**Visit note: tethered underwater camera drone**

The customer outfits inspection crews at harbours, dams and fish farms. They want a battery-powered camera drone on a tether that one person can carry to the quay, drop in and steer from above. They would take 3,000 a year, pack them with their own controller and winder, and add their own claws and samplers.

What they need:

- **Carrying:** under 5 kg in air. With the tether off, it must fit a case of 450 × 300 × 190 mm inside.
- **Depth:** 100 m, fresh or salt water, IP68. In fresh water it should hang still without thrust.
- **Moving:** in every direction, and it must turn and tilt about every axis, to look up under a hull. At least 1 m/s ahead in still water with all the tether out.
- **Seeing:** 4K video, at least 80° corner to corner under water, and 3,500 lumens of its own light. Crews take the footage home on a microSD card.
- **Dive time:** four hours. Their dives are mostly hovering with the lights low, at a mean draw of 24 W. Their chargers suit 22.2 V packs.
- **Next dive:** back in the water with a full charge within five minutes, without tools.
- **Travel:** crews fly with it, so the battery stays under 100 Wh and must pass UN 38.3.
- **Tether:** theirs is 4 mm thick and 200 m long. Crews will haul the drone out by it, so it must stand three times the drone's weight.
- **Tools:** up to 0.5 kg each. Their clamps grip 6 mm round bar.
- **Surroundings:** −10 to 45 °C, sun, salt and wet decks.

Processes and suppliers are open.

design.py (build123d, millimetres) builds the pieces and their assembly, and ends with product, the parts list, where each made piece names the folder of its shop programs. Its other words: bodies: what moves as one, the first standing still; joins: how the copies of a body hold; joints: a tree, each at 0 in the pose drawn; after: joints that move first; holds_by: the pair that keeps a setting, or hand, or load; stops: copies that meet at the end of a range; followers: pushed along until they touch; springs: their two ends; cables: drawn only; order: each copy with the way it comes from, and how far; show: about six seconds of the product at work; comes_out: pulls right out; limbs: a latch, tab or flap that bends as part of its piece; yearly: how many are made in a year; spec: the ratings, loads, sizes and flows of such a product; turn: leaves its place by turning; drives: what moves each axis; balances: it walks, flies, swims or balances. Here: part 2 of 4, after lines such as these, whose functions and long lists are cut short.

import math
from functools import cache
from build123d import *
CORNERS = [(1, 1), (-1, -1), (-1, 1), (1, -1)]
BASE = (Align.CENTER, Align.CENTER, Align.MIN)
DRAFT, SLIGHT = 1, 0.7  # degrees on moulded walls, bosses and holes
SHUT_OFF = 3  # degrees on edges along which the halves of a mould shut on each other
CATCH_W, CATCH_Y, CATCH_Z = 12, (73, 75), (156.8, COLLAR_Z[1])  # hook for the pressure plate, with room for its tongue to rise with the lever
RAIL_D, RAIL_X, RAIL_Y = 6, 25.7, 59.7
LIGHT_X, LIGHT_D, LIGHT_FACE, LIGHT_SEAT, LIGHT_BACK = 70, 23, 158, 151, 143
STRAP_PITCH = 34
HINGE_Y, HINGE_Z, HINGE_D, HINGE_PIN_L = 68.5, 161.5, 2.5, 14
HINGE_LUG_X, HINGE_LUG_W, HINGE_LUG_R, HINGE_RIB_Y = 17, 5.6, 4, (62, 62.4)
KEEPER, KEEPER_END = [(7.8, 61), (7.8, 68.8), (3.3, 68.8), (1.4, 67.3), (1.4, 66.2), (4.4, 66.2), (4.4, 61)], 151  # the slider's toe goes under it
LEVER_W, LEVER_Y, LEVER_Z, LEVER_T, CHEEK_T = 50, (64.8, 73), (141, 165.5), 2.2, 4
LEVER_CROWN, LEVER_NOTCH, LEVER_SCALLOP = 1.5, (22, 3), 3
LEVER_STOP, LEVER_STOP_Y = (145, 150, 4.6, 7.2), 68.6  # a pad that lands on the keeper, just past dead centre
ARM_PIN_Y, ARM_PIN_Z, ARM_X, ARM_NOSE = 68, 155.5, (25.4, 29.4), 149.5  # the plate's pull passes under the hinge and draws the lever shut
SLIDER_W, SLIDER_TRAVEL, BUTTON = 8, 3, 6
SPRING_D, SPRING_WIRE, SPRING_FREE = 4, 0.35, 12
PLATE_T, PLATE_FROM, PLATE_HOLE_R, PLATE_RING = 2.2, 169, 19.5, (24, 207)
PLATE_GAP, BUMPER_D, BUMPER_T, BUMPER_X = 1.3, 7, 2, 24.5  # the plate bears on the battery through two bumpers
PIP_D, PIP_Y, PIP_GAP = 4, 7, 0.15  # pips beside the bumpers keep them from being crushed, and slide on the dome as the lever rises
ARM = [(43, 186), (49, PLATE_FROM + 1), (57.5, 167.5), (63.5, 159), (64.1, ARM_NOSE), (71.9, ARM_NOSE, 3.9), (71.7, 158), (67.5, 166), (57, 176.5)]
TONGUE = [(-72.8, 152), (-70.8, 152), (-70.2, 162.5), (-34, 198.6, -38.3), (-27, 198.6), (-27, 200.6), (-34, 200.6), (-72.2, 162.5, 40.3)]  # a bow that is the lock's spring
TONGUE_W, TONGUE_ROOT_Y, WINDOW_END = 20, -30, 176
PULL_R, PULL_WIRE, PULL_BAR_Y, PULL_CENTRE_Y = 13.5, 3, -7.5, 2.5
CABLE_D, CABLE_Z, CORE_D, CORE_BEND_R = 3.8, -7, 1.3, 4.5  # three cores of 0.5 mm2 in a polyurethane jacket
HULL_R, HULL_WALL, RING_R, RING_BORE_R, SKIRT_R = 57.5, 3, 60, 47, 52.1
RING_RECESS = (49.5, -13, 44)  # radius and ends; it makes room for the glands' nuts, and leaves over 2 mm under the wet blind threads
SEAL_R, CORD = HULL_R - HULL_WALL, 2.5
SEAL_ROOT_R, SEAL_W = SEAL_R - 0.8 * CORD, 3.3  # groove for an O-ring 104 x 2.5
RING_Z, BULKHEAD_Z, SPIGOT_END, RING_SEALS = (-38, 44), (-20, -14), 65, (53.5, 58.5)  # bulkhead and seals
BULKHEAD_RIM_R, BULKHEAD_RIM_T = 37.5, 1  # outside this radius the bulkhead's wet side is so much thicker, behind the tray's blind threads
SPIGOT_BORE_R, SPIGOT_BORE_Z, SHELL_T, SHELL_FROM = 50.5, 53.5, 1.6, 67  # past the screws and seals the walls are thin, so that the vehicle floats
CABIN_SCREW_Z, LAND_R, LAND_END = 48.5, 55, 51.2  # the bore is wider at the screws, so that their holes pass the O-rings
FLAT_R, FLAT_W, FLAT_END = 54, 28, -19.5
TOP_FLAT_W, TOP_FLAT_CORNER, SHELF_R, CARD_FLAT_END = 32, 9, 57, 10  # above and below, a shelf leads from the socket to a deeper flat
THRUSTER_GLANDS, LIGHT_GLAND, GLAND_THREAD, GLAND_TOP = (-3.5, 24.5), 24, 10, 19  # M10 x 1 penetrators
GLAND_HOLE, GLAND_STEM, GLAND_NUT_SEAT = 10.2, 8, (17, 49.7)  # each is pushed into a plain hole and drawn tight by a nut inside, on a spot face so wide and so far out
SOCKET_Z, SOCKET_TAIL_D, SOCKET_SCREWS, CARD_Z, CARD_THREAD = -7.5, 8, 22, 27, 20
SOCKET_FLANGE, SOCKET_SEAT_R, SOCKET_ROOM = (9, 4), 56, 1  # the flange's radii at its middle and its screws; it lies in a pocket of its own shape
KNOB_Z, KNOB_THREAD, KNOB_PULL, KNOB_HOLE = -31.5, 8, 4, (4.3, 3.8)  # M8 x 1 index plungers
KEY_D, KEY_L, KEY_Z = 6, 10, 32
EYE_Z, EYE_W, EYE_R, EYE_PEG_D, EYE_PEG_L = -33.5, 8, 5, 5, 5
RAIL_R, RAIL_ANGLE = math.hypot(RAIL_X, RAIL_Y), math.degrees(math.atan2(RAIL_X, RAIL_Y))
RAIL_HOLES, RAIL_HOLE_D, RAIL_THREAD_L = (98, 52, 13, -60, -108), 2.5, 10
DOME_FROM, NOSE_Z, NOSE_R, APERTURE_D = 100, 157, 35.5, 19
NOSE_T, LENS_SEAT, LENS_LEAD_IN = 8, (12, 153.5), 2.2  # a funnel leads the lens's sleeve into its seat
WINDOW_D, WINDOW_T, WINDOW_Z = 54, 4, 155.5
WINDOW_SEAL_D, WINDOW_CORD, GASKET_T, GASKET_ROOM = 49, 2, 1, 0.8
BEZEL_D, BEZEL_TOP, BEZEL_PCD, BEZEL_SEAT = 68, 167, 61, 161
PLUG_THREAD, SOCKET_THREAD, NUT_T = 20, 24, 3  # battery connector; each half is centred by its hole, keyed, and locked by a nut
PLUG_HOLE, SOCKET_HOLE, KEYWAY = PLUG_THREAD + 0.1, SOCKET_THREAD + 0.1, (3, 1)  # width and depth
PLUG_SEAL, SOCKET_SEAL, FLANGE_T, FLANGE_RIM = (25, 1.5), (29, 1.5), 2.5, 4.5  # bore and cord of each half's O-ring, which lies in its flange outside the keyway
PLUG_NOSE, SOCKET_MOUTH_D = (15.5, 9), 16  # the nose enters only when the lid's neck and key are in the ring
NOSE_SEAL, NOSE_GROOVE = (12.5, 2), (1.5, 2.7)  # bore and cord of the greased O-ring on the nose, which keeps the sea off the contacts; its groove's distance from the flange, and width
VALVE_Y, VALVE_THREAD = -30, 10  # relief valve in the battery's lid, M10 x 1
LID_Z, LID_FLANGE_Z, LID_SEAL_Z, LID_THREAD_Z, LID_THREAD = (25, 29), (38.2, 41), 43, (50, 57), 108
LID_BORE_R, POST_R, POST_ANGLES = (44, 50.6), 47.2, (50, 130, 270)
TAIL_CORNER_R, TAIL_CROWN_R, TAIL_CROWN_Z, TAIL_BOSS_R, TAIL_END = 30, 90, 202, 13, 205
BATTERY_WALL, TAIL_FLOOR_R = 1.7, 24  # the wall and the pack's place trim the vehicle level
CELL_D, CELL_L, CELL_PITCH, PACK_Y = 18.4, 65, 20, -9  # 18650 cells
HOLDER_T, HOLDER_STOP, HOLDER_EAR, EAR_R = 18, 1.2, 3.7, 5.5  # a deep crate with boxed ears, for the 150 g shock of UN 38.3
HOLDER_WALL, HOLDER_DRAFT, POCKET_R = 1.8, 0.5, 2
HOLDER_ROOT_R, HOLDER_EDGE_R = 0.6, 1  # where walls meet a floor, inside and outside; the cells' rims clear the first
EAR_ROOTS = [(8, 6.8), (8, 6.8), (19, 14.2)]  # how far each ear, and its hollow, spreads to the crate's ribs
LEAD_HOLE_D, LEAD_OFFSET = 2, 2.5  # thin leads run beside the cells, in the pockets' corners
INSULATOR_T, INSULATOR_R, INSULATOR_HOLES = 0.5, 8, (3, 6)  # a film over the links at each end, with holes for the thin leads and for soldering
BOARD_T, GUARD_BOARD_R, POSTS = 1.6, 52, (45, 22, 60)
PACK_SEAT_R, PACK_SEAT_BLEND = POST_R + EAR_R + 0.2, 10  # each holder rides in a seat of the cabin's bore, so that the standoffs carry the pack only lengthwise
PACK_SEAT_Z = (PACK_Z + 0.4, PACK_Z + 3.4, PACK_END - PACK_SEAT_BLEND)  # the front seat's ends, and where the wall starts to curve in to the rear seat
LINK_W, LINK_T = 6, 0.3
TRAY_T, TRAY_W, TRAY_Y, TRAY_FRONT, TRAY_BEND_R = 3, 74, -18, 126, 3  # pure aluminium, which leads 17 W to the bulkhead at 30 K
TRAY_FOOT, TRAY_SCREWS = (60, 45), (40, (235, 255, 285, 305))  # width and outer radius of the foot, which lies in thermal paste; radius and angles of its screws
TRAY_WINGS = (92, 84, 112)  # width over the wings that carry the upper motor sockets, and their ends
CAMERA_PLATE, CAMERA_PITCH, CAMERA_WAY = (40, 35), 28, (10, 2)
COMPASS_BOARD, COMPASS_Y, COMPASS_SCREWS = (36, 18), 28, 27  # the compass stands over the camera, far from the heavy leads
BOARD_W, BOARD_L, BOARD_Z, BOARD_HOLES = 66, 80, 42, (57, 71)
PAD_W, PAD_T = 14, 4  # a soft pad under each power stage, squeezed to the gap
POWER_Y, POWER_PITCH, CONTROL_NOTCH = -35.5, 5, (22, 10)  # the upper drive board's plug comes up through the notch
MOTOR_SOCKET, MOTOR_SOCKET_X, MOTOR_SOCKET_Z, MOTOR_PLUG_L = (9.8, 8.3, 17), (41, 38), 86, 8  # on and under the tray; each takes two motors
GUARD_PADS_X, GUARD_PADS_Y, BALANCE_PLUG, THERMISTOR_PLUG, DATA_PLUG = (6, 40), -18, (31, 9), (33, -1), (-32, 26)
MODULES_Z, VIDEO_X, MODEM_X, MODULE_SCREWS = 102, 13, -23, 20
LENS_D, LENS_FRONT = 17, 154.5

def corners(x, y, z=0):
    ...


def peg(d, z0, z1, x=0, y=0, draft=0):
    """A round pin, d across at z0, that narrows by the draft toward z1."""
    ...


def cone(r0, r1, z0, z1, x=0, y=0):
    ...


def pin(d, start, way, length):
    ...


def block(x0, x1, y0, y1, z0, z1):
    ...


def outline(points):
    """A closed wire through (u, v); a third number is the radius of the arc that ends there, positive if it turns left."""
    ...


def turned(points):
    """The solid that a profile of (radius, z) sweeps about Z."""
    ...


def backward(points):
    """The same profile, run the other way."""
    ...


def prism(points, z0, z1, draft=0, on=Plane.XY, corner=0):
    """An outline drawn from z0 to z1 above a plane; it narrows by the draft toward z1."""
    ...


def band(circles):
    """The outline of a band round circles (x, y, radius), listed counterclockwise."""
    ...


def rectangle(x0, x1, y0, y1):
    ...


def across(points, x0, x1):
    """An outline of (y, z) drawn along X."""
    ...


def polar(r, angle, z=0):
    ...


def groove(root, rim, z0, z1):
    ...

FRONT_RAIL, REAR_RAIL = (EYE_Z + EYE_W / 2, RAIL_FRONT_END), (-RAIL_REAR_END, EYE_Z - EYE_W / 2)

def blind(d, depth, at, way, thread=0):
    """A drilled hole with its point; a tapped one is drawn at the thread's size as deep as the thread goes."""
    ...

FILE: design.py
def rail(z0, z1):
    r = RAIL_D / 2
    with BuildPart() as bar:
        add(turned([(0, z0), (r - 0.3, z0), (r, z0 + 0.3), (r, z1 - 0.3), (r - 0.3, z1), (0, z1)]))
        add([blind(2.5, RAIL_THREAD_L + 2, (0, 0, z), (0, 0, way), (3, RAIL_THREAD_L)) for z, way in ((z0, 1), (z1, -1))], mode=Mode.SUBTRACT)
        add([pin(RAIL_HOLE_D, (0, -r - 1, z), (0, 1, 0), RAIL_D + 2) for z in RAIL_HOLES if z0 < z < z1], mode=Mode.SUBTRACT)
    return bar.part


def make_front_rail():
    return rail(*FRONT_RAIL)


def make_rear_rail():
    return rail(*REAR_RAIL)


def make_rail_eye():
    """Z is the rail; Y points away from the hull."""
    foot, peg_r = RING_R - RAIL_R, EYE_PEG_D / 2 - 0.07
    with BuildPart() as eye:
        add([prism([(EYE_R, 0), (-EYE_R, 0, EYE_R), (-EYE_R, foot - 1), (EYE_R, foot - 1)], 0, s * EYE_W / 2, DRAFT) for s in (1, -1)])
        add(peg(2 * RING_R, -EYE_W, EYE_W, 0, -RAIL_R), mode=Mode.SUBTRACT)
        add(turned([(0, -1), (peg_r, -1), (peg_r, EYE_PEG_L - 0.5), (peg_r - 0.3, EYE_PEG_L), (0, EYE_PEG_L)]).moved(Pos(0, foot) * Rot(90, 0, 0)))  # bonded in the ring
        add([peg(3.1, 0, s * EYE_W, draft=-SLIGHT) for s in (1, -1)], mode=Mode.SUBTRACT)
    return eye.part


# ---------------------------------------------------------------- hull
SPIGOT_R, SHOULDER_R = SEAL_R - 0.05, LAND_R - 0.07
RING_OUTSIDE = [(RING_R - 0.5, RING_Z[0]), (RING_R, RING_Z[0] + 0.5), (RING_R, RING_Z[1] - 2.2), (HULL_R + 0.3, RING_Z[1]), (SHOULDER_R, RING_Z[1]), (SHOULDER_R, LAND_END - 0.5), (SPIGOT_R, LAND_END),
                (SPIGOT_R, SPIGOT_END - 1.5), (SPIGOT_R - 0.6, SPIGOT_END)]
RING_FRONT_BORE = [(SPIGOT_BORE_R + 0.5, SPIGOT_END), (SPIGOT_BORE_R, SPIGOT_END - 0.5), (SPIGOT_BORE_R, SPIGOT_BORE_Z), (RING_BORE_R, SPIGOT_BORE_Z - 2), (RING_BORE_R, BULKHEAD_Z[1]), (PLUG_HOLE / 2, BULKHEAD_Z[1])]
BULKHEAD_RIM_Z = BULKHEAD_Z[0] - BULKHEAD_RIM_T
RING_REAR_BORE = [(SKIRT_R + 0.8, RING_Z[0]), (SKIRT_R, RING_Z[0] + 0.8), (SKIRT_R, BULKHEAD_RIM_Z), (BULKHEAD_RIM_R + BULKHEAD_RIM_T, BULKHEAD_RIM_Z), (BULKHEAD_RIM_R, BULKHEAD_Z[0]), (PLUG_HOLE / 2, BULKHEAD_Z[0])]
KEY_NOTCH = (KEY_D / 2 + 0.1, 0.2 - KEY_Z)  # half its width, and the centre of its round end
CABIN_TAP, SOCKET_TAP, TRAY_TAP, BEZEL_TAP, POST_TAP, CLIP_TAP = 4.4, 4.3, 3.8, 5, 7, 4.8  # depths of the blind threads
TRAY_SPOTS = [polar(TRAY_SCREWS[0], angle)[:2] for angle in TRAY_SCREWS[1]]
PORT_SEAL, FACE_GROOVE = (22, 1.5), (2.1, 1.15)  # bore and cord of the O-ring under the card port; width and depth of a groove for that cord
SIDES, DIAGONALS = (0, 180), (45, 135, 225, 315)
EYE_ANGLES = [90 - sx * RAIL_ANGLE if sy > 0 else 270 + sx * RAIL_ANGLE for sx, sy in CORNERS]
CABIN_SCREW_ANGLES = SIDES + (90, 270)
GLAND_SPOTS = [*[(a, z) for a in DIAGONALS for z in THRUSTER_GLANDS], *[(a, LIGHT_GLAND) for a in SIDES]]
PORTS = {270: GLAND_THREAD, 90: CARD_THREAD}  # tapped, for the depth sensor and the card port


def socket_flange(more=0):
    return band([circle for s in (1, -1) for circle in ((s * SOCKET_SCREWS / 2, 0, SOCKET_FLANGE[1] + more), (0, 0, SOCKET_FLANGE[0] + more))])


def radial(angle, z, r=FLAT_R):
    """A place on the hull: Z points outward, Y along the hull."""
    return Plane(polar(r, angle, z), polar(1, angle + 90), polar(1, angle)).location


def flats(angle):
    """The flats at one angle, as distance from the axis, half width, aft end and corner radius. They run out at the ring's front."""
    top = [(r, TOP_FLAT_W / 2, end, TOP_FLAT_CORNER) for r, end in ((SHELF_R, SOCKET_Z), (FLAT_R, CARD_FLAT_END))]
    return top if angle % 180 == 90 else [(FLAT_R, FLAT_W / 2, FLAT_END, FLAT_W / 2)]


def flat_end(half, end, corner):
    """The closed end of a flat, from its left wall round to its right."""
    straight = [(corner - half, end, corner), (half - corner, end)] if corner < half else []
    return [(-half, end + corner), *straight, (half, end + corner, corner)]


def keyway(hole, z0, z1, play=0):
    """The keyway in a connector's hole or, less the play, the key in it."""
    wide, deep = KEYWAY
    return block(0, hole / 2 + deep - play, play - wide / 2, wide / 2 - play, z0, z1)


def face_groove(seal, z):
    """The groove under a face at z for an O-ring, which the sea presses against its inner wall."""
    return groove(seal[0] / 2, seal[0] / 2 + FACE_GROOVE[0], z - FACE_GROOVE[1], z)


def make_middle_ring():
    with BuildPart() as ring:
        add(turned([*RING_OUTSIDE, *RING_FRONT_BORE, *RING_REAR_BORE[::-1]]))
        add([peg(2 * RING_RECESS[0], *RING_RECESS[1:]), keyway(PLUG_HOLE, *BULKHEAD_Z)], mode=Mode.SUBTRACT)
        add([groove(SEAL_ROOT_R, RING_R, z, z + SEAL_W) for z in RING_SEALS], mode=Mode.SUBTRACT)
        for angle in range(0, 360, 45):
            for r, half, end, corner in flats(angle):
                add(prism([(half, RING_Z[1]), (-half, RING_Z[1]), *flat_end(half, end, corner)], 0, 10).moved(radial(angle, 0, r)), mode=Mode.SUBTRACT)
        add([peg(GLAND_HOLE, 1, -9).moved(radial(*spot)) for spot in GLAND_SPOTS], mode=Mode.SUBTRACT)
        add([peg(GLAND_NUT_SEAT[0], 0, -NUT_T).moved(radial(*spot, GLAND_NUT_SEAT[1])) for spot in GLAND_SPOTS], mode=Mode.SUBTRACT)
        add([peg(d, 1, -9).moved(radial(angle, CARD_Z)) for angle, d in PORTS.items()], mode=Mode.SUBTRACT)
        add(face_groove(PORT_SEAL, 0).moved(radial(90, CARD_Z)), mode=Mode.SUBTRACT)
        for angle in (90, 270):
            holes = [prism(socket_flange(SOCKET_ROOM), 0, 10), peg(SOCKET_TAIL_D, 1, -8), *[blind(2.5, SOCKET_TAP + 0.8, (s * SOCKET_SCREWS / 2, 0, 0), (0, 0, -1), (3, SOCKET_TAP)) for s in (1, -1)]]
            add([h.moved(radial(angle, SOCKET_Z, SOCKET_SEAT_R)) for h in holes], mode=Mode.SUBTRACT)
        add([peg(KNOB_THREAD, 1, -10).moved(radial(angle, KNOB_Z, RING_R)) for angle in SIDES], mode=Mode.SUBTRACT)
        half, end = KEY_NOTCH
        add(prism([(half, RING_Z[0] - 1), (half, end), (-half, end, half), (-half, RING_Z[0] - 1)], -3, 7).moved(radial(90, 0)), mode=Mode.SUBTRACT)
        add([peg(EYE_PEG_D, 1, -10).moved(radial(angle, EYE_Z, RING_R)) for angle in EYE_ANGLES], mode=Mode.SUBTRACT)
        add([blind(2.5, CABIN_TAP + 0.8, polar(SHOULDER_R, angle, CABIN_SCREW_Z), polar(-1, angle), (3, CABIN_TAP)) for angle in CABIN_SCREW_ANGLES], mode=Mode.SUBTRACT)
        add([blind(2.5, TRAY_TAP + 0.8, (x, y, BULKHEAD_Z[1]), (0, 0, -1), (3, TRAY_TAP)) for x, y in TRAY_SPOTS], mode=Mode.SUBTRACT)
    return ring.part


DOME_R = ((NOSE_Z - DOME_FROM) ** 2 + (HULL_R - NOSE_R) ** 2) / (2 * (HULL_R - NOSE_R))
DOME_END_R = HULL_R - DOME_R + math.sqrt((DOME_R - SHELL_T) ** 2 - (NOSE_Z - NOSE_T - DOME_FROM) ** 2)
CABIN_OUTSIDE = [(HULL_R - 0.3, RING_Z[1]), (HULL_R, RING_Z[1] + 0.3), (HULL_R, DOME_FROM), (NOSE_R, NOSE_Z, DOME_R)]
LENS_FUNNEL = [(LENS_SEAT[0] + LENS_LEAD_IN, NOSE_Z - NOSE_T), (LENS_SEAT[0], NOSE_Z - NOSE_T + LENS_LEAD_IN), LENS_SEAT]
CABIN_INSIDE = [(LAND_R + 0.4, RING_Z[1]), (LAND_R, RING_Z[1] + 0.6), (LAND_R, LAND_END), (SEAL_R, LAND_END + 1.5), (SEAL_R, SHELL_FROM), (HULL_R - SHELL_T, SHELL_FROM), (HULL_R - SHELL_T, DOME_FROM),
                (DOME_END_R, NOSE_Z - NOSE_T, DOME_R - SHELL_T), *LENS_FUNNEL, (APERTURE_D / 2, LENS_SEAT[1])]
WINDOW_SEAT = [(WINDOW_D / 2 + 0.1, NOSE_Z), (WINDOW_D / 2 + 0.1, WINDOW_Z), (APERTURE_D / 2 + 2.5, WINDOW_Z), (APERTURE_D / 2, WINDOW_Z - 1.5)]
WINDOW_GROOVE = (1.35 * WINDOW_CORD, 0.78 * WINDOW_CORD)
BEZEL_HOLES = [polar(BEZEL_PCD / 2, angle)[:2] for angle in DIAGONALS]


def make_front_cabin():
    wide, deep = WINDOW_GROOVE
    with BuildPart() as cabin:
        add(turned([*CABIN_OUTSIDE, *WINDOW_SEAT, *backward(CABIN_INSIDE)]))
        add(groove((WINDOW_SEAL_D - wide) / 2, (WINDOW_SEAL_D + wide) / 2, WINDOW_Z - deep, WINDOW_Z), mode=Mode.SUBTRACT)
        add([blind(2.05, BEZEL_TAP + 1.2, (x, y, NOSE_Z), (0, 0, -1), (2.5, BEZEL_TAP)) for x, y in BEZEL_HOLES], mode=Mode.SUBTRACT)
        sunk = turned([(0, -4), (1.7, -4), (1.7, -1.75), (4.45, 1), (0, 1)])
        add([sunk.moved(radial(angle, CABIN_SCREW_Z, HULL_R)) for angle in CABIN_SCREW_ANGLES], mode=Mode.SUBTRACT)
    return cabin.part


WINDOW_TOP = WINDOW_Z + WINDOW_T + GASKET_ROOM
BEZEL_MOUTH = [(BEZEL_D / 2 - 1.2, BEZEL_TOP), (WINDOW_D / 2 - 2, WINDOW_TOP + 1), (WINDOW_D / 2 - 2, WINDOW_TOP)]
BEZEL_RECESS = [(WINDOW_D / 2 + 0.1, NOSE_Z), (WINDOW_D / 2 + 0.1, WINDOW_TOP), (WINDOW_D / 2 - 2, WINDOW_TOP)]


def make_bezel():
    with BuildPart() as bezel:
        add(turned([(BEZEL_D / 2, NOSE_Z), (BEZEL_D / 2, BEZEL_TOP - 0.4), (BEZEL_D / 2 - 0.4, BEZEL_TOP), *BEZEL_MOUTH[:2], *BEZEL_RECESS[::-1]]))
        with Locations((0, 0, BEZEL_TOP)), Locations(*BEZEL_HOLES):
            CounterBoreHole(1.4, 2.5, BEZEL_TOP - BEZEL_SEAT)
    return bezel.part


def disc(d, t):
    with BuildPart() as part:
        Cylinder(d / 2, t, align=BASE)
    return part.part


CARD_BORE_D, PORT_TOP, CAP_D, CAP_TOP, CAP_THREAD, CAP_SEAL_D = 16, 12.2, 28, 15, 22, 24
PORT_SLOT = (3, 1.5)  # width and depth of two slots in the rim, for a key
PORT_OUTSIDE = [(CARD_THREAD / 2 - 0.7, -6), (CARD_THREAD / 2, -5.3), (CARD_THREAD / 2, 0), (CAP_D / 2, 0), (CAP_D / 2, 2.5), (CAP_SEAL_D / 2 - 0.05, 2.5), (CAP_SEAL_D / 2 - 0.05, 5.6), (CAP_THREAD / 2, 6.2), (CAP_THREAD / 2, PORT_TOP - 0.6), (CAP_THREAD / 2 - 0.6, PORT_TOP)]
PORT_GROOVES = [(CARD_THREAD / 2 - 0.8, -1.5, 0), (CAP_SEAL_D / 2 - 1.2, 3.1, 5.1), (CAP_THREAD / 2 - 0.8, 6.2, 7.7)]
CAP_INSIDE = [(CAP_SEAL_D / 2 + 0.4, 2.5), (CAP_SEAL_D / 2, 3.2), (CAP_SEAL_D / 2, 6.2), (CAP_THREAD / 2, 7.2), (CAP_THREAD / 2, CAP_TOP - 1.5)]


def make_card_port():
    with BuildPart() as port:
        add(turned([(CARD_BORE_D / 2, -6), *PORT_OUTSIDE, (CARD_BORE_D / 2, PORT_TOP)]))
        add([groove(root, 13, z0, z1) for root, z0, z1 in PORT_GROOVES], mode=Mode.SUBTRACT)
        with Locations((0, 0, PORT_TOP)):
            Box(CAP_D, PORT_SLOT[0], 2 * PORT_SLOT[1], mode=Mode.SUBTRACT)
    return port.part


def make_card_cap():
    with BuildPart() as cap:
        add(turned([(0, CAP_TOP), (CAP_D / 2 - 0.6, CAP_TOP), (CAP_D / 2, CAP_TOP - 0.6), (CAP_D / 2, 2.5), *CAP_INSIDE, (0, CAP_TOP - 1.5)]))
    return cap.part


def make_card_plug():
    r = CARD_BORE_D / 2
    with BuildPart() as plug:
        add(turned([(r - 2, 7), (r - 0.3, 7), (r + 0.3, 8.2), (r + 0.3, PORT_TOP), (r + 1.8, PORT_TOP), (r + 1.8, PORT_TOP + 1.5), (0, PORT_TOP + 1.5), (0, 11.4), (r - 2.2, 11.4)]))
    return plug.part


# ---------------------------------------------------------------- battery
LID_NECK_R, LID_RAMP = SKIRT_R - 0.15, 4  # the ramp lifts the knobs' pins, which then click into their holes
KEY_DEPTH = KEY_L - (HULL_R - LID_NECK_R)
LID_FRONT = [(LID_NECK_R - LID_RAMP, LID_Z[0]), (LID_NECK_R, LID_Z[0] + LID_RAMP), (LID_NECK_R, LID_FLANGE_Z[0]), (HULL_R, LID_FLANGE_Z[0]), (HULL_R, LID_FLANGE_Z[1])]
LID_BACK = [(SPIGOT_R, LID_FLANGE_Z[1]), (SPIGOT_R, LID_THREAD_Z[0] - 2.5), (LID_THREAD / 2, LID_THREAD_Z[0] - 2), (LID_THREAD / 2, LID_THREAD_Z[1] - 1), (LID_THREAD / 2 - 1, LID_THREAD_Z[1])]
LID_INSIDE = [(LID_BORE_R[1], LID_THREAD_Z[1]), (LID_BORE_R[1], LID_FLANGE_Z[1]), (LID_BORE_R[0], LID_FLANGE_Z[1]), (LID_BORE_R[0], LID_Z[1]), (SOCKET_HOLE / 2, LID_Z[1])]
LID_GROOVES = [(SEAL_ROOT_R, LID_SEAL_Z, LID_SEAL_Z + SEAL_W), (LID_THREAD / 2 - 1.1, LID_THREAD_Z[0] - 2.5, LID_THREAD_Z[0])]
POST_SPOTS = [polar(POST_R, angle)[:2] for angle in POST_ANGLES]


def make_battery_lid():
    with BuildPart() as lid:
        add(turned([*LID_FRONT, *LID_BACK, *LID_INSIDE, (SOCKET_HOLE / 2, LID_Z[0])]))
        add([groove(root, HULL_R, z0, z1) for root, z0, z1 in LID_GROOVES], mode=Mode.SUBTRACT)
        add([blind(2.5, POST_TAP + 1.5, (x, y, LID_FLANGE_Z[1]), (0, 0, -1), (3, POST_TAP)) for x, y in POST_SPOTS], mode=Mode.SUBTRACT)
        add([blind(*KNOB_HOLE, polar(LID_NECK_R, angle, -KNOB_Z), polar(-1, angle)) for angle in SIDES], mode=Mode.SUBTRACT)
        add(blind(KEY_D, KEY_DEPTH + 0.5, (0, LID_NECK_R, KEY_Z), (0, -1, 0)), mode=Mode.SUBTRACT)
        add([keyway(SOCKET_HOLE, *LID_Z), peg(VALVE_THREAD, *LID_Z, 0, VALVE_Y)], mode=Mode.SUBTRACT)
    return lid.part


def tail(offset, to):
    """The battery's domed tail, or a parallel to it, from its straight wall in to a radius."""
    corner_r, crown_z = HULL_R - TAIL_CORNER_R, TAIL_CROWN_Z - TAIL_CROWN_R
    span, corner, crown = TAIL_CROWN_R - TAIL_CORNER_R, TAIL_CORNER_R + offset, TAIL_CROWN_R + offset
    rise = math.sqrt(span ** 2 - corner_r ** 2)
    return [(HULL_R + offset, crown_z + rise), (corner_r * crown / span, crown_z + rise * crown / span, corner), (to, crown_z + math.sqrt(crown ** 2 - to ** 2), crown)]


def run_in(radius):
    """How long an arc takes to come in from the thin wall to the pack's seats."""
    return math.sqrt(radius ** 2 - (radius - BATTERY_BORE_R + PACK_SEAT_R) ** 2)


BATTERY_BORE_R, BATTERY_DOME = HULL_R - BATTERY_WALL, tail(-BATTERY_WALL, TAIL_FLOOR_R)
FRONT_SEAT = [(BATTERY_BORE_R, PACK_SEAT_Z[0]), (PACK_SEAT_R + 0.35, PACK_SEAT_Z[0]), (PACK_SEAT_R, PACK_SEAT_Z[0] + 0.6), (PACK_SEAT_R, PACK_SEAT_Z[1]), (BATTERY_BORE_R, PACK_SEAT_Z[1])]
REAR_SEAT = [(BATTERY_BORE_R, PACK_SEAT_Z[2]), (PACK_SEAT_R, PACK_SEAT_Z[2] + run_in(PACK_SEAT_BLEND), PACK_SEAT_BLEND), (PACK_SEAT_R, BATTERY_DOME[0][1] + run_in(BATTERY_DOME[1][2]))]
BATTERY_OUTSIDE = [(HULL_R - 0.3, LID_FLANGE_Z[1]), (HULL_R, LID_FLANGE_Z[1] + 0.3), *tail(0, TAIL_BOSS_R), (TAIL_BOSS_R, TAIL_END)]
BATTERY_INSIDE = [(SEAL_R + 0.5, LID_FLANGE_Z[1]), (SEAL_R, LID_FLANGE_Z[1] + 1.5), (SEAL_R, LID_THREAD_Z[0] - 0.5), (LID_THREAD / 2, LID_THREAD_Z[0]), (LID_THREAD / 2, LID_THREAD_Z[1] + 1), (BATTERY_BORE_R, LID_THREAD_Z[1] + 1), *FRONT_SEAT, *REAR_SEAT, *BATTERY_DOME[1:]]


def make_battery_cabin():
    with BuildPart() as cabin:
        add(turned([*BATTERY_OUTSIDE, (0, TAIL_END), (0, BATTERY_INSIDE[-1][1]), *backward(BATTERY_INSIDE)]))
        add(blind(2.5, CLIP_TAP + 0.8, (0, 0, TAIL_END), (0, 0, -1), (3, CLIP_TAP)), mode=Mode.SUBTRACT)
    return cabin.part


CELL_SPOTS = [((i - 1.5) * CELL_PITCH, PACK_Y + (j - 1) * CELL_PITCH) for j in range(3) for i in range(4)]
POCKET = CELL_D / 2 + 0.05
CRATE = (1.5 * CELL_PITCH + POCKET + HOLDER_WALL, CELL_PITCH + POCKET + HOLDER_WALL)  # half its width and height
NODES = [((i - 1) * CELL_PITCH, PACK_Y + (j - 0.5) * CELL_PITCH) for j in range(2) for i in range(3)]


def lead_way(node, sx, sy):
    return NODES[node][0] + sx * LEAD_OFFSET, NODES[node][1] + sy * LEAD_OFFSET


THERMISTOR_WAYS = [lead_way(3, 1, -1), lead_way(2, -1, 1)]
TAP_WAYS = [lead_way(3, -1, 1), lead_way(0, -1, -1), lead_way(5, 1, 1), lead_way(2, 1, -1)]  # alike on both sides, since the rear holder is turned over


def rounded_box(x, y, wide, high, radii):
    """An outline about (x, y) from its half sizes, with a radius for each corner from the lower left round."""
    return band([(x + sx * (wide - r), y + sy * (high - r), r) for (sx, sy), r in zip(((-1, -1), (1, -1), (1, 1), (-1, 1)), radii)])


def holder_ear(x, y, spread, tip_r, root_r, off):
    """The outline of an ear or of its hollow, from two roots that lie so far off the crate's side."""
    s = math.copysign(1, y)
    return band([*[(x + way * s * spread, PACK_Y + s * (CRATE[1] + off), root_r) for way in (-1, 1)], (x, y, tip_r)])


def holder_hollow(points, floor):
    """A hollow from a floor to the holder's rim, rounded at the foot of its walls."""
    hollow = prism(points, floor, HOLDER_T, -HOLDER_DRAFT)
    return hollow.fillet(HOLDER_ROOT_R, hollow.faces().sort_by(Axis.Z)[0].edges())


def make_cell_holder():
    crate = rounded_box(0, PACK_Y, *CRATE, [POCKET + HOLDER_WALL] * 2 + [POCKET_R] * 2)
    channel, ears = LINK_W / 2 + 0.4, list(zip(POST_SPOTS, EAR_ROOTS))
    with BuildPart() as holder:
        with BuildSketch(Plane.XY.offset(HOLDER_STOP)) as plan:
            add([Face(outline(points)) for points in (crate, *[holder_ear(*spot, spread, EAR_R, 2.5, -2.6) for spot, (spread, _) in ears])])
        extrude(amount=HOLDER_T - HOLDER_STOP, taper=HOLDER_DRAFT)
        extrude(plan.sketch, amount=-HOLDER_STOP)  # the floor, on which the cells stand
        fillet(holder.faces().sort_by(Axis.Z)[0].edges(), HOLDER_EDGE_R)
        add([holder_hollow(holder_ear(*spot, spread, EAR_R - HOLDER_WALL, 0.8, 0.8), HOLDER_EAR) for spot, (_, spread) in ears], mode=Mode.SUBTRACT)
        with BuildSketch() as channels:  # for the links
            with Locations((0, PACK_Y)):
                RectangleRounded(3 * CELL_PITCH + 2 * channel, 2 * CELL_PITCH + 2 * channel, 1.2)
            with Locations(*NODES):
                RectangleRounded(CELL_PITCH - 2 * channel, CELL_PITCH - 2 * channel, 2, mode=Mode.SUBTRACT)
        extrude(amount=HOLDER_STOP, mode=Mode.SUBTRACT)
        over_links = extrude(channels.sketch, amount=HOLDER_EAR, mode=Mode.PRIVATE)  # there the walls have no floor, and stay square
        for k, spot in enumerate(CELL_SPOTS):
            pocket = rounded_box(*spot, POCKET, POCKET, [POCKET if k == corner else POCKET_R for corner in (0, 3)] + [POCKET_R] * 2)
            add([holder_hollow(pocket, HOLDER_STOP), prism(pocket, HOLDER_STOP, HOLDER_T, -HOLDER_DRAFT) & over_links], mode=Mode.SUBTRACT)
        add([*[peg(3.3, 0, HOLDER_EAR, *spot) for spot in POST_SPOTS], *[peg(LEAD_HOLE_D, 0, HOLDER_STOP, *spot) for spot in THERMISTOR_WAYS + TAP_WAYS]], mode=Mode.SUBTRACT)
    return holder.part


SOLDER_SPOTS = [(x, PACK_Y + y) for x, y, _ in corners(CELL_PITCH, CELL_PITCH)]


def make_pack_insulator():
    with BuildPart() as film:
        with BuildSketch():
            with Locations((0, PACK_Y)):
                RectangleRounded(3 * CELL_PITCH + 2 * INSULATOR_R, 2 * CELL_PITCH + 2 * INSULATOR_R, INSULATOR_R)
            for d, spots in zip(INSULATOR_HOLES, (THERMISTOR_WAYS + TAP_WAYS, SOLDER_SPOTS)):
                with Locations(*spots):
                    Circle(d / 2, mode=Mode.SUBTRACT)
        extrude(amount=INSULATOR_T)
    return film.part


def make_cell():
    r = CELL_D / 2
    with BuildPart() as cell:
        add(turned([(0, 0), (r - 0.4, 0), (r, 0.5), (r, CELL_L - 0.5), (r - 0.4, CELL_L), (6.5, CELL_L), (6.5, CELL_L - 0.6), (4, CELL_L - 0.6), (4, CELL_L), (0, CELL_L)]))
    return cell.part


BEAD = (3, 1.8, 8)  # width, thickness and length of a thermistor in its bed of thermal glue


def make_thermistor():
    wide, thick, long = BEAD
    with BuildPart() as bead:
        add(prism(rectangle(CELL_D / 2 - 1, CELL_D / 2 + thick, -wide / 2, wide / 2), 0, long, corner=0.8))
        add(peg(CELL_D, 0, long), mode=Mode.SUBTRACT)
    return bead.part


def link(columns, rows):
    """Nickel strip over so many cells."""
    with BuildPart() as strip:
        Box((columns - 1) * CELL_PITCH + LINK_W, (rows - 1) * CELL_PITCH + LINK_W, LINK_T, align=BASE)
        if rows > 1:
            Box(CELL_PITCH - LINK_W, CELL_PITCH - LINK_W, 1, mode=Mode.SUBTRACT)
    return strip.part

def make_guard_board():
    with BuildPart() as board:
        Cylinder(GUARD_BOARD_R, BOARD_T, align=BASE)
        with Locations(*POST_SPOTS):
            Hole(1.6)
        with Locations((-GUARD_WINDOW[0], GUARD_WINDOW[1])):
            Hole(4)
        with Locations(*[(s * x, GUARD_PADS_Y) for x in GUARD_PADS_X for s in (1, -1)]):
            Hole(1.25)
    return board.part


GUARD_WINDOW = (-43, -2)  # the way for the cells' sensing leads and the thermistors' leads
PULL_Z = TAIL_END + PULL_WIRE / 2
CLIP_TOP, CLIP_HEEL, CLIP_RELIEF = TAIL_END + 5, 2, 0.3  # the clip stands on its heel and on the ring, which its screw pinches


def make_pull_ring():
    half = math.sqrt(PULL_R ** 2 - (PULL_BAR_Y - PULL_CENTRE_Y) ** 2)
    ends = [(-half, PULL_BAR_Y), (half, PULL_BAR_Y)]
    loop = Face(Wire([Edge.make_line(*ends), Edge.make_three_point_arc(ends[1], (0, PULL_CENTRE_Y + PULL_R), ends[0])]))
    path = loop.fillet_2d(4, loop.vertices()).outer_wire().moved(Pos(0, 0, PULL_Z))
    with BuildPart() as ring:
        with BuildSketch(Plane(path @ 0, z_dir=path % 0)):
            Circle(PULL_WIRE / 2)
        sweep(path=path)
    return ring.part


def clip_groove():
    r, under = PULL_WIRE / 2 - 0.02, TAIL_END + CLIP_RELIEF
    return across([(CLIP_HEEL, TAIL_END), (CLIP_HEEL - 0.3, under), (PULL_BAR_Y + r + 0.05, under), (PULL_BAR_Y + r, PULL_Z), (PULL_BAR_Y - r, PULL_Z, r), (PULL_BAR_Y - r - 0.05, TAIL_END)], -9, 9)


def make_ring_clip():
    with BuildPart() as clip:
        add(prism([(7.4, PULL_BAR_Y - 3.6), (7.4, PULL_BAR_Y + 3), (4.2, 1.5), (-4.2, 1.5, 4.46), (-7.4, PULL_BAR_Y + 3), (-7.4, PULL_BAR_Y - 3.6)], TAIL_END, CLIP_TOP, DRAFT))
        add([clip_groove(), peg(3.3, TAIL_END, CLIP_TOP), peg(6, TAIL_END + 2, CLIP_TOP)], mode=Mode.SUBTRACT)
    return clip.part


# ---------------------------------------------------------------- lock
UPWARD = Plane((0, 0, 0), (0, 0, 1), (0, 1, 0))  # outlines of (z, x), drawn along Y
LEVER_UNDER = LEVER_Y[1] - LEVER_T
LEVER_RIB_X = HINGE_LUG_X - HINGE_LUG_W / 2 - 0.6
SCALLOP_X = LEVER_RIB_X - 2
SCALLOP_R = (SCALLOP_X ** 2 + LEVER_SCALLOP ** 2) / (2 * LEVER_SCALLOP)


def lock_pins(d):
    """The ways of the arm pin, and of a hinge pin on each side."""
    return [pin(d, (-40, ARM_PIN_Y, ARM_PIN_Z), (1, 0, 0), 80), *[pin(d, (sx * (LEVER_W / 2 - HINGE_PIN_L), HINGE_Y, HINGE_Z), (sx, 0, 0), 30) for sx in (1, -1)]]


def lever_ends():
    """What lies between the lever's two ends. Its pockets open there, so they lean more than its sides."""
    (front, back), low, top = LEVER_Z, LEVER_Y[0], LEVER_Y[1] + 1
    lean = (top - low) * math.tan(math.radians(SHUT_OFF))
    return across([(low, front), (top, front + lean), (top, back - lean), (low, back)], -LEVER_W, LEVER_W)


def lever_pockets():
    (front, back), cheek = LEVER_Z, LEVER_W / 2 - CHEEK_T
    middle = [(front - 1, -SCALLOP_X), (back - 2, -SCALLOP_X), (back - 2, SCALLOP_X, -SCALLOP_R), (front - 1, SCALLOP_X)]
    return [prism(middle, LEVER_Y[0], LEVER_UNDER, DRAFT, UPWARD), *[prism(rectangle(front - 1, back + 1, s * LEVER_RIB_X, s * cheek), LEVER_Y[0], LEVER_UNDER - 0.8, DRAFT, UPWARD) for s in (1, -1)]]


def make_lock_lever():
    (low, top), (front, back), half = LEVER_Y, LEVER_Z, LEVER_W / 2
    slot, crown_r = (-BUTTON / 2 - SLIDER_TRAVEL, BUTTON / 2), (half ** 2 + LEVER_CROWN ** 2) / (2 * LEVER_CROWN)
    with BuildPart() as lever:
        add(prism(rectangle(front - 1, back + 1, -half, half), low, top + 1, DRAFT, UPWARD))
        add(lever_ends(), mode=Mode.INTERSECT)
        add(prism([(-half, low), (half, low), (half, top - LEVER_CROWN), (-half, top - LEVER_CROWN, crown_r)], front, back), mode=Mode.INTERSECT)
        fillet([e for e in lever.edges() if e.center().Y > top - LEVER_CROWN / 2], 2)
        add(peg(2 * SCALLOP_R, low, top, back - LEVER_SCALLOP + SCALLOP_R, 0, -DRAFT).moved(UPWARD.location), mode=Mode.SUBTRACT)
        add([*lever_pockets(), block(-LEVER_NOTCH[0] / 2, LEVER_NOTCH[0] / 2, low, top, front, front + LEVER_NOTCH[1])], mode=Mode.SUBTRACT)
        for s in (1, -1):
            add(block(s * (LEVER_RIB_X + 0.1), s * (half - CHEEK_T - 0.1), LEVER_UNDER - 2, top, HINGE_Z - HINGE_LUG_R - 2, back + 1), mode=Mode.SUBTRACT)
        add(block(*slot, low, top, ARM_PIN_Z - BUTTON / 2 - 0.15, ARM_PIN_Z + BUTTON / 2 + 0.15), mode=Mode.SUBTRACT)
        add(block(slot[0] - 2, slot[1] + 2, top - 0.6, top, ARM_PIN_Z - 4.5, ARM_PIN_Z + 4.5), mode=Mode.SUBTRACT)
        add(lock_pins(HINGE_D - 0.08), mode=Mode.SUBTRACT)
        add(prism(rectangle(*LEVER_STOP), LEVER_UNDER, LEVER_STOP_Y, DRAFT, UPWARD))
    return lever.part


SLIDER_LOW, TOE_Z = 64.3, KEEPER_END - 5


def slider_coring():
    return prism(rectangle(ARM_PIN_Z - 1.6, ARM_PIN_Z + 1.6, -1.6, 1.6), SLIDER_LOW, LEVER_Y[1] + 0.5, DRAFT, UPWARD)


def make_latch_slider():
    half, top = SLIDER_W / 2, LEVER_UNDER - 0.2
    with BuildPart() as slider:
        add(prism(rectangle(ARM_PIN_Z - 3.6, ARM_PIN_Z + 3.6, -half, half), SLIDER_LOW, top, DRAFT, UPWARD))
        add(prism(rectangle(ARM_PIN_Z - BUTTON / 2, ARM_PIN_Z + BUTTON / 2, -BUTTON / 2, BUTTON / 2), top, LEVER_Y[1] + 2.5, DRAFT, UPWARD))
        chamfer(slider.faces().sort_by(Axis.Y)[-1].edges(), 0.8)
        add(prism([(-1, SLIDER_LOW), (2.7, SLIDER_LOW), (3.9, SLIDER_LOW + 1.2), (3.9, 66.3), (-1, 66.3)], TOE_Z, ARM_PIN_Z - 3))
        add([lock_pins(HINGE_D + 0.2)[0], slider_coring()], mode=Mode.SUBTRACT)
    return slider.part


SPRING_X = (2 - LEVER_RIB_X + 0.06, -SLIDER_W / 2 + 0.06)


def make_slider_spring():
    with BuildPart() as spring:
        add(groove(SPRING_D / 2 - SPRING_WIRE, SPRING_D / 2, 0, SPRING_X[1] - SPRING_X[0]))
    return spring.part


def plate_dome(offset):
    """The battery's tail as a solid, so much larger."""
    rows = tail(offset, 5)
    return turned([(0, 140), (rows[0][0] + 0.4, 140), *rows, (0, rows[-1][1])])


def wedge(x0, x1):
    """A slab across X that thins toward the tail, for draft."""
    return prism(rectangle(x0, x1, -90, 90), 145, 215, SLIGHT)


def make_pressure_plate():
    ring_r, ring_top = PLATE_RING
    with BuildPart() as plate:
        add((plate_dome(PLATE_GAP + PLATE_T) & wedge(-ARM_X[1], ARM_X[1])).split(Plane.XY.offset(PLATE_FROM), Keep.TOP))
        add(prism(rectangle(-40, 40, -90, TONGUE_ROOT_Y), 145, 215, -DRAFT), mode=Mode.SUBTRACT)
        add(cone(ring_r + 1.5, ring_r - 1, ring_top - 9, ring_top))
        add([across(ARM, -40, 40) & wedge(s * ARM_X[0], s * ARM_X[1]) for s in (1, -1)])
        add(across(TONGUE, -40, 40) & wedge(-TONGUE_W / 2, TONGUE_W / 2))
        add([plate_dome(PLATE_GAP), cone(PLATE_HOLE_R, PLATE_HOLE_R + 3, ring_top - 9, ring_top + 3)], mode=Mode.SUBTRACT)
        add([peg(PIP_D, TAIL_CROWN_Z - 1.2, TAIL_CROWN_Z - 10, x, y, DRAFT) - plate_dome(PIP_GAP) for x, y, _ in corners(BUMPER_X, PIP_Y)])
        add([lock_pins(HINGE_D + 0.2)[0], catch_window()], mode=Mode.SUBTRACT)
    return plate.part


def catch_window():
    return block(-CATCH_W / 2 - 0.5, CATCH_W / 2 + 0.5, -90, -62, CATCH_Z[0] - 0.15, WINDOW_END)


# ---------------------------------------------------------------- lights
LIGHT_GLASS_D, LIGHT_GLASS_T, LIGHT_BORE_D, LIGHT_FLOOR, LIGHT_NECK = 19.5, 3, 17.4, 147.5, (9, 135)
LIGHT_SEAL, LIGHT_WIRE, LIGHT_RIM = (19, 1), 0.8, 0.5  # an O-ring round the glass, and a wire ring behind the rim that keeps it in
LIGHT_GLASS_Z, LIGHT_FLANGE_Z = LIGHT_FACE - LIGHT_RIM - LIGHT_WIRE - LIGHT_GLASS_T, LIGHT_SEAT - GASKET_ROOM
LIGHT_GROOVES = [(LIGHT_GLASS_D / 2 + 0.8 * LIGHT_SEAL[1], LIGHT_GLASS_Z + 0.9, LIGHT_GLASS_Z + 2.3), (LIGHT_GLASS_D / 2 + 0.45, LIGHT_GLASS_Z + LIGHT_GLASS_T, LIGHT_FACE - LIGHT_RIM)]
LIGHT_OUTSIDE = [(LIGHT_NECK[0] / 2 - 0.5, LIGHT_NECK[1]), (LIGHT_NECK[0] / 2, LIGHT_NECK[1] + 0.5), (LIGHT_NECK[0] / 2, LIGHT_BACK), (LIGHT_D / 2 + 1, LIGHT_BACK), (LIGHT_D / 2 + 1, LIGHT_FLANGE_Z), (LIGHT_D / 2, LIGHT_FLANGE_Z), (LIGHT_D / 2, LIGHT_FACE - 0.4), (LIGHT_D / 2 - 0.4, LIGHT_FACE)]
LIGHT_INSIDE = [(LIGHT_GLASS_D / 2 + 0.05, LIGHT_FACE), (LIGHT_GLASS_D / 2 + 0.05, LIGHT_GLASS_Z), (LIGHT_BORE_D / 2, LIGHT_GLASS_Z), (LIGHT_BORE_D / 2, LIGHT_FLOOR)]
STRAP_T, STRAP_W, STRAP_R, STRAP_BLEND, STRAP_HOLE_D = 1.5, 7.5, 9, 4, 3.2
STRAP_BORE_R, STRAP_SLOT, STRAP_SLOT_R = LIGHT_NECK[0] / 2 + 0.2, CABLE_D + 0.6, 0.5  # the slot passes over the potted cable, and not over the neck
POTTING_D, POTTING_FLOOR = 6.5, 146  # the resin bears on the floor of its bore
LEAD_SLOT_W, LEAD_SLOT_X, LEAD_SLOT_Z = 3, (3, 6), 144.5  # the cores pass through a slot and a notch to the top of the LED's board
LED_TOP = LIGHT_FLOOR + BOARD_T
LIGHT_CORES = [(0.5, 0, LIGHT_BACK), (LEAD_SLOT_X[1], 0, LED_TOP)]


def lead_slot(z0, z1, start=LEAD_SLOT_X[0], end=LEAD_SLOT_X[1]):
    r = LEAD_SLOT_W / 2
    return prism([(start, -r, r), (end, -r), (end, r, r), (start, r)], z0, z1)


def potting_room():
    return [peg(POTTING_D, LIGHT_NECK[1], POTTING_FLOOR), lead_slot(LEAD_SLOT_Z, LIGHT_FLOOR)]


def make_light_body():
    with BuildPart() as body:
        add(turned([*LIGHT_OUTSIDE, *LIGHT_INSIDE, (0, LIGHT_FLOOR), (0, LIGHT_NECK[1])]))
        add([*[peg(2 * root, z0, z1) for root, z0, z1 in LIGHT_GROOVES], *potting_room()], mode=Mode.SUBTRACT)
    return body.part


def make_light_potting():
    start, end = map(Vector, LIGHT_CORES)
    with BuildPart() as resin:
        add(potting_room())
        add([peg(CABLE_D, LIGHT_NECK[1], LIGHT_BACK), pin(1.2, start - (end - start) * 0.1, end - start, 10)], mode=Mode.SUBTRACT)
    return resin.part


def make_light_glass():
    with BuildPart() as glass:
        Cylinder(LIGHT_GLASS_D / 2, LIGHT_GLASS_T, align=BASE)
        chamfer(glass.edges().sort_by(Axis.Z)[0], 0.4)
    return glass.part


def make_glass_ring():
    with BuildPart() as ring:
        Torus(LIGHT_GROOVES[1][0] - LIGHT_WIRE / 2, LIGHT_WIRE / 2, major_angle=340)
    return ring.part


def make_led():
    with BuildPart() as led:
        add([peg(LIGHT_BORE_D - 0.6, LIGHT_FLOOR, LED_TOP), block(-2.5, 2.5, -2.5, 2.5, LIGHT_FLOOR, LED_TOP + 1.6)])
        add(lead_slot(LIGHT_FLOOR, LED_TOP, LEAD_SLOT_X[1] - 1, LIGHT_BORE_D), mode=Mode.SUBTRACT)
    return led.part


REFLECTOR_R, REFLECTOR_FOOT = LIGHT_BORE_D / 2 - 0.05, (5, 1.2)  # radius and height of the foot, round which the cores are soldered
REFLECTOR_INSIDE = [(REFLECTOR_R - 0.6, LIGHT_GLASS_Z), (4, LED_TOP + 1.6), (4, LED_TOP)]


def make_reflector():
    r, low, (foot, high) = REFLECTOR_R, LED_TOP, REFLECTOR_FOOT
    with BuildPart() as reflector:
        add(turned([(foot, low), (foot, low + high), (r, low + high), (r, LIGHT_GLASS_Z), *REFLECTOR_INSIDE]))
    return reflector.part


def make_light_strap():
    with BuildPart() as strap:
        with BuildSketch():
            SlotCenterToCenter(STRAP_PITCH, STRAP_W)
            Circle(STRAP_R)
            fillet([v for v in vertices() if abs(v.X) < 10 and abs(v.Y) > 1], STRAP_BLEND)
            Circle(STRAP_BORE_R, mode=Mode.SUBTRACT)
            Rectangle(STRAP_SLOT, 2 * STRAP_R, align=(Align.CENTER, Align.MIN), mode=Mode.SUBTRACT)
            fillet([v for v in vertices() if abs(v.X) < STRAP_SLOT and v.Y > 0], STRAP_SLOT_R)
            with GridLocations(STRAP_PITCH, 0, 2, 1):
                Circle(STRAP_HOLE_D / 2, mode=Mode.SUBTRACT)
        extrude(amount=STRAP_T)
    return strap.part


# ---------------------------------------------------------------- tray and boards
TRAY_UNDER = TRAY_Y - TRAY_T
BOARD_SPOTS = [(x, y) for x, y, _ in corners(BOARD_HOLES[0] / 2, BOARD_HOLES[1] / 2)]
MODULE_SPOTS = [(x, MODULES_Z + s * MODULE_SCREWS / 2) for x in (VIDEO_X, MODEM_X) for s in (1, -1)]
TRAY_DECK = (BULKHEAD_Z[1] + TRAY_T + TRAY_BEND_R, TRAY_FRONT - TRAY_T - TRAY_BEND_R)


def make_tray():
    r, t, back, (z0, z1) = TRAY_BEND_R, TRAY_T, BULKHEAD_Z[1], TRAY_DECK
    foot = [(TRAY_Y, z0), (TRAY_UNDER - r, back, -r - t), (-TRAY_FOOT[1], back), (-TRAY_FOOT[1], back + t), (TRAY_UNDER - r, back + t), (TRAY_UNDER, z0, r)]
    mount = [(TRAY_UNDER, z1), (TRAY_Y + r, TRAY_FRONT, -r - t), (CAMERA_PLATE[1], TRAY_FRONT), (CAMERA_PLATE[1], TRAY_FRONT - t), (TRAY_Y + r, TRAY_FRONT - t), (TRAY_Y, z1, r)]
    with BuildPart() as tray:
        add([block(-TRAY_W / 2, TRAY_W / 2, TRAY_UNDER, TRAY_Y, z0 + 3, z1 - 3), block(-TRAY_WINGS[0] / 2, TRAY_WINGS[0] / 2, TRAY_UNDER, TRAY_Y, *TRAY_WINGS[1:])])
        add([block(-TRAY_FOOT[0] / 2, TRAY_FOOT[0] / 2, TRAY_UNDER, TRAY_Y, z0, z0 + 3), across(foot, -TRAY_FOOT[0] / 2, TRAY_FOOT[0] / 2) & peg(2 * TRAY_FOOT[1], back, z0)])
        add([block(-CAMERA_PLATE[0] / 2, CAMERA_PLATE[0] / 2, TRAY_UNDER, TRAY_Y, z1 - 3, z1), across(mount, -CAMERA_PLATE[0] / 2, CAMERA_PLATE[0] / 2)])
        add([pin(3.4, (x, TRAY_UNDER, z), (0, 1, 0), t) for x, z in [(x, BOARD_Z + z) for x, z in BOARD_SPOTS] + MODULE_SPOTS], mode=Mode.SUBTRACT)
        add([*[peg(3.4, back, back + t, x, y) for x, y in TRAY_SPOTS], *[peg(3.4, z1, TRAY_FRONT, x, y) for x, y in COMPASS_SPOTS]], mode=Mode.SUBTRACT)
        add([peg(CAMERA_WAY[0], z1, TRAY_FRONT, 0, CAMERA_WAY[1]), *[peg(2.4, z1, TRAY_FRONT, x, y) for x, y in CAMERA_SPOTS]], mode=Mode.SUBTRACT)
    return tray.part


CAMERA_SPOTS = [(-CAMERA_PITCH / 2, 0), (CAMERA_PITCH / 2, 0), (0, CAMERA_PITCH / 2)]
COMPASS_SPOTS = [(s * COMPASS_SCREWS / 2, COMPASS_Y) for s in (1, -1)]


def board(notch=None):
    with BuildPart() as plate:
        with BuildSketch():
            RectangleRounded(BOARD_W, BOARD_L, 3)
            with Locations(*BOARD_SPOTS):
                Circle(1.6, mode=Mode.SUBTRACT)
            if notch:
                with Locations((0, -BOARD_L / 2)):
                    RectangleRounded(notch[0], 2 * notch[1], 2, mode=Mode.SUBTRACT)
        extrude(amount=BOARD_T)
    return plate.part


def make_drive_board():
    return board()


def make_control_board():
    return board(CONTROL_NOTCH)


def make_compass_board():
    with BuildPart() as plate:
        with BuildSketch():
            RectangleRounded(*COMPASS_BOARD, 3)
            with GridLocations(COMPASS_SCREWS, 0, 2, 1):
                Circle(1.6, mode=Mode.SUBTRACT)
        extrude(amount=BOARD_T)
    return plate.part


def make_gap_pad():
    with BuildPart() as pad:
        Box(PAD_W, PAD_W, PAD_T, align=BASE)
    return pad.part


PLUG_ENTRY, LATCH_W, LATCH_T, LATCH_CATCH = 6.5, 3, 0.8, 0.5


def plug_nose(play):
    """The part of a motor plug that lies in its socket; one corner is cut, as a key."""
    wide, high, long = MOTOR_SOCKET
    x, low, top = wide / 2 - 0.7 - play, 0.7 + play, high - 0.7 - play
    return prism([(-x, low), (x - 1.5, low), (x, low + 1.5), (x, top), (-x, top)], long - PLUG_ENTRY + play, long)


def make_motor_socket():
    wide, high, long = MOTOR_SOCKET
    with BuildPart() as socket:
        add([block(-wide / 2, wide / 2, 0, high, 0, long), across([(high, long - 4), (high + LATCH_CATCH + 0.1, long - 4), (high, long - 2)], -LATCH_W / 2, LATCH_W / 2)])
        add(plug_nose(0), mode=Mode.SUBTRACT)
    return socket.part


def make_motor_plug():
    wide, high, long = MOTOR_SOCKET
    end, under = long + MOTOR_PLUG_L, high + LATCH_CATCH + 0.2
    latch = [(high, end), (under + LATCH_T, end), (under + LATCH_T, long - 6), (under, long - 6), (high + 0.1, long - 4.6), (high + 0.1, long - 4.1), (under, long - 4.1), (under, end - 2), (high, end - 2)]
    with BuildPart() as plug:
        add([block(-wide / 2, wide / 2, 0.3, high, long, end), plug_nose(0.05), across(latch, -LATCH_W / 2, LATCH_W / 2)])
    return plug.part


def make_camera():
    z = TRAY_FRONT
    with BuildPart() as camera:
        add([peg(4.4, z, z + 5, x, y) for x, y in CAMERA_SPOTS])
        add([block(-17, 17, -15, 17, z + 5, z + 6.6), block(-10, 10, -10, 10, z + 6.6, z + 14), block(-5, 5, -1, 5, z + 2, z + 5)])
        add(turned([(0, z + 14), (7, z + 14), (7, LENS_FRONT - 7), (LENS_D / 2, LENS_FRONT - 7), (LENS_D / 2, LENS_FRONT), (6.8, LENS_FRONT), (6.3, LENS_FRONT - 1.2), (5, LENS_FRONT - 1.2), (0, LENS_FRONT + 0.2, 9.63)]))
        add([peg(2, z, z + 5, x, y) for x, y in CAMERA_SPOTS], mode=Mode.SUBTRACT)
    return camera.part


def make_lens_sleeve():
    """Rubber that centres the lens in the cabin's nose and carries the tray's free end."""
    bore, outside, front = LENS_D / 2 - 0.3, LENS_SEAT[0] + 0.2, LENS_SEAT[1] - 0.3
    with BuildPart() as sleeve:
        add(turned([(bore, front - 5), (outside, front - 5), (outside, front - 1), (outside - 0.7, front), (bore, front)]))
    return sleeve.part


def module(width):
    """A bought module: heat spreader, board, shield can and plug."""
    with BuildPart() as unit:
        Box(width, 34, 5, align=BASE)
        with Locations((0, 0, 5)):
            Box(width + 1, 35, BOARD_T, align=BASE)
        with Locations((0, 3, 5 + BOARD_T)):
            Box(width - 8, 20, 3, align=BASE)
            with Locations((0, -17, 0)):
                Box(14, 5, 4.5, align=BASE)
        add([peg(3, 0, 5, 0, s * MODULE_SCREWS / 2) for s in (1, -1)], mode=Mode.SUBTRACT)
    return unit.part


# ---------------------------------------------------------------- bought fittings
def hexagon(flats, z0, z1):
    return prism([polar(flats / math.sqrt(3), a)[:2] for a in range(0, 360, 60)], z0, z1)


def make_gland():
    with BuildPart() as gland:
        add([peg(GLAND_THREAD, -GLAND_STEM, 0), peg(17, 0, 1.5), hexagon(15, 1.5, 4) & peg(16.6, 1.5, 4), peg(12, 4, 6), peg(10, 6, GLAND_TOP)])
        chamfer(gland.faces().sort_by(Axis.Z)[-1].edges(), 0.4)
        add([peg(CABLE_D + 0.1, -GLAND_STEM, GLAND_TOP), peg(7.6, GLAND_TOP - 2, GLAND_TOP)], mode=Mode.SUBTRACT)
    return gland.part


def make_depth_sensor():
    with BuildPart() as sensor:
        add([peg(GLAND_THREAD, -GLAND_STEM, 0), peg(16, 0, 2), hexagon(13, 2, 6)])
        add(peg(3.2, 4, 6), mode=Mode.SUBTRACT)
    return sensor.part


def make_socket():
    with BuildPart() as socket:
        with BuildSketch():
            add(Face(outline(socket_flange())))
            with GridLocations(SOCKET_SCREWS, 0, 2, 1):
                Circle(1.7, mode=Mode.SUBTRACT)
        extrude(amount=2.5)
        add([peg(SOCKET_TAIL_D - 0.1, -7, 0), peg(15.5, 0, 6), peg(14, 6, 13)])
    return socket.part


def make_tether_plug():
    with BuildPart() as plug:
        add(turned([(7, 6), (8.3, 6), (8.3, 15.5), (6.8, 16.5), (6.8, 20), (8, 21), (8, 43), (0, 43), (0, 13), (7, 13)]))
        with Locations((0, 0, 32)), PolarLocations(8.1, 36):
            Cylinder(0.4, 20, mode=Mode.SUBTRACT)
        add([block(-4, 4, -3, 3, 43, 45), block(-6.8, 6.8, 0.6, 3.2, 45, 50), block(-6.8, 6.8, -3.2, -0.6, 45, 50)])  # the cable's clamp and its two screws
        add([pin(d, (s * 4.6, -4.6, 47.5), (0, 1, 0), long) for s in (1, -1) for d, long in ((2, 8.6), (3.6, 1.4))])
        add(peg(4.1, 30, 50), mode=Mode.SUBTRACT)
    return plug.part


def make_socket_cap():
    with BuildPart() as cap:
        add(turned([(7, 6), (8.3, 6), (8.3, 15), (7.5, 16), (0, 16), (0, 13), (7, 13)]))
    return cap.part


def make_knob_body():
    with BuildPart() as body:
        add([peg(KNOB_THREAD, -7.5, 0), peg(11, 0, 12)])
        add(peg(4.05, -7.5, 12), mode=Mode.SUBTRACT)
    return body.part


def make_knob():
    with BuildPart() as knob:
        add(turned([(0, -11.3), (1.5, -11.3), (2, -10.8), (2, 12), (5.5, 12), (7.2, 14.6), (7.2, 15.8), (6.5, 16.5), (2.6, 16.5), (2.6, 15), (0, 15)]))
    return knob.part


FERRULE_PITCH, FERRULE_L, TETHER_D = 4.4, 10, 4


def make_tether_ferrule():
    """A figure-of-eight sleeve, as crimped on both legs of the tether's loop."""
    with BuildPart() as ferrule:
        with BuildSketch():
            with GridLocations(FERRULE_PITCH, 0, 2, 1):
                Circle(TETHER_D / 2 + 1.2)
                Circle(TETHER_D / 2, mode=Mode.SUBTRACT)
        extrude(amount=FERRULE_L / 2, both=True)
    return ferrule.part


TIE_W, TIE_T, TIE_HEAD = 2.5, 1, (3.6, 4.6)  # it binds a light's cable to the thruster's, clear of the duct's tail


def make_cable_tie():
    """As drawn tight round two cables, with its tail cut off."""
    with BuildPart() as tie:
        with BuildSketch(), Locations((CABLE_D / 2, 0)):
            SlotCenterToCenter(CABLE_D, CABLE_D + 2 * TIE_T)
            SlotCenterToCenter(CABLE_D, CABLE_D, mode=Mode.SUBTRACT)
        extrude(amount=TIE_W / 2, both=True)
        high, wide = TIE_HEAD
        add(block(-CABLE_D / 2 - high, -CABLE_D / 2, -wide / 2, wide / 2, -wide / 2, wide / 2))
    return tie.part


PLUG_END, SOCKET_END, CUP_L = BULKHEAD_Z[1] + NUT_T + 0.5, LID_Z[0] + 12, 3
NOSE_SEAL_Z, NOSE_ROOT_R = BULKHEAD_Z[0] - FLANGE_T - NOSE_GROOVE[0] - NOSE_GROOVE[1] / 2, SOCKET_MOUTH_D / 2 - 0.8 * NOSE_SEAL[1]


def sealed_flange(seal, z):
    return peg(seal[0] + 2 * FLANGE_RIM, z - FLANGE_T, z) - face_groove(seal, z)
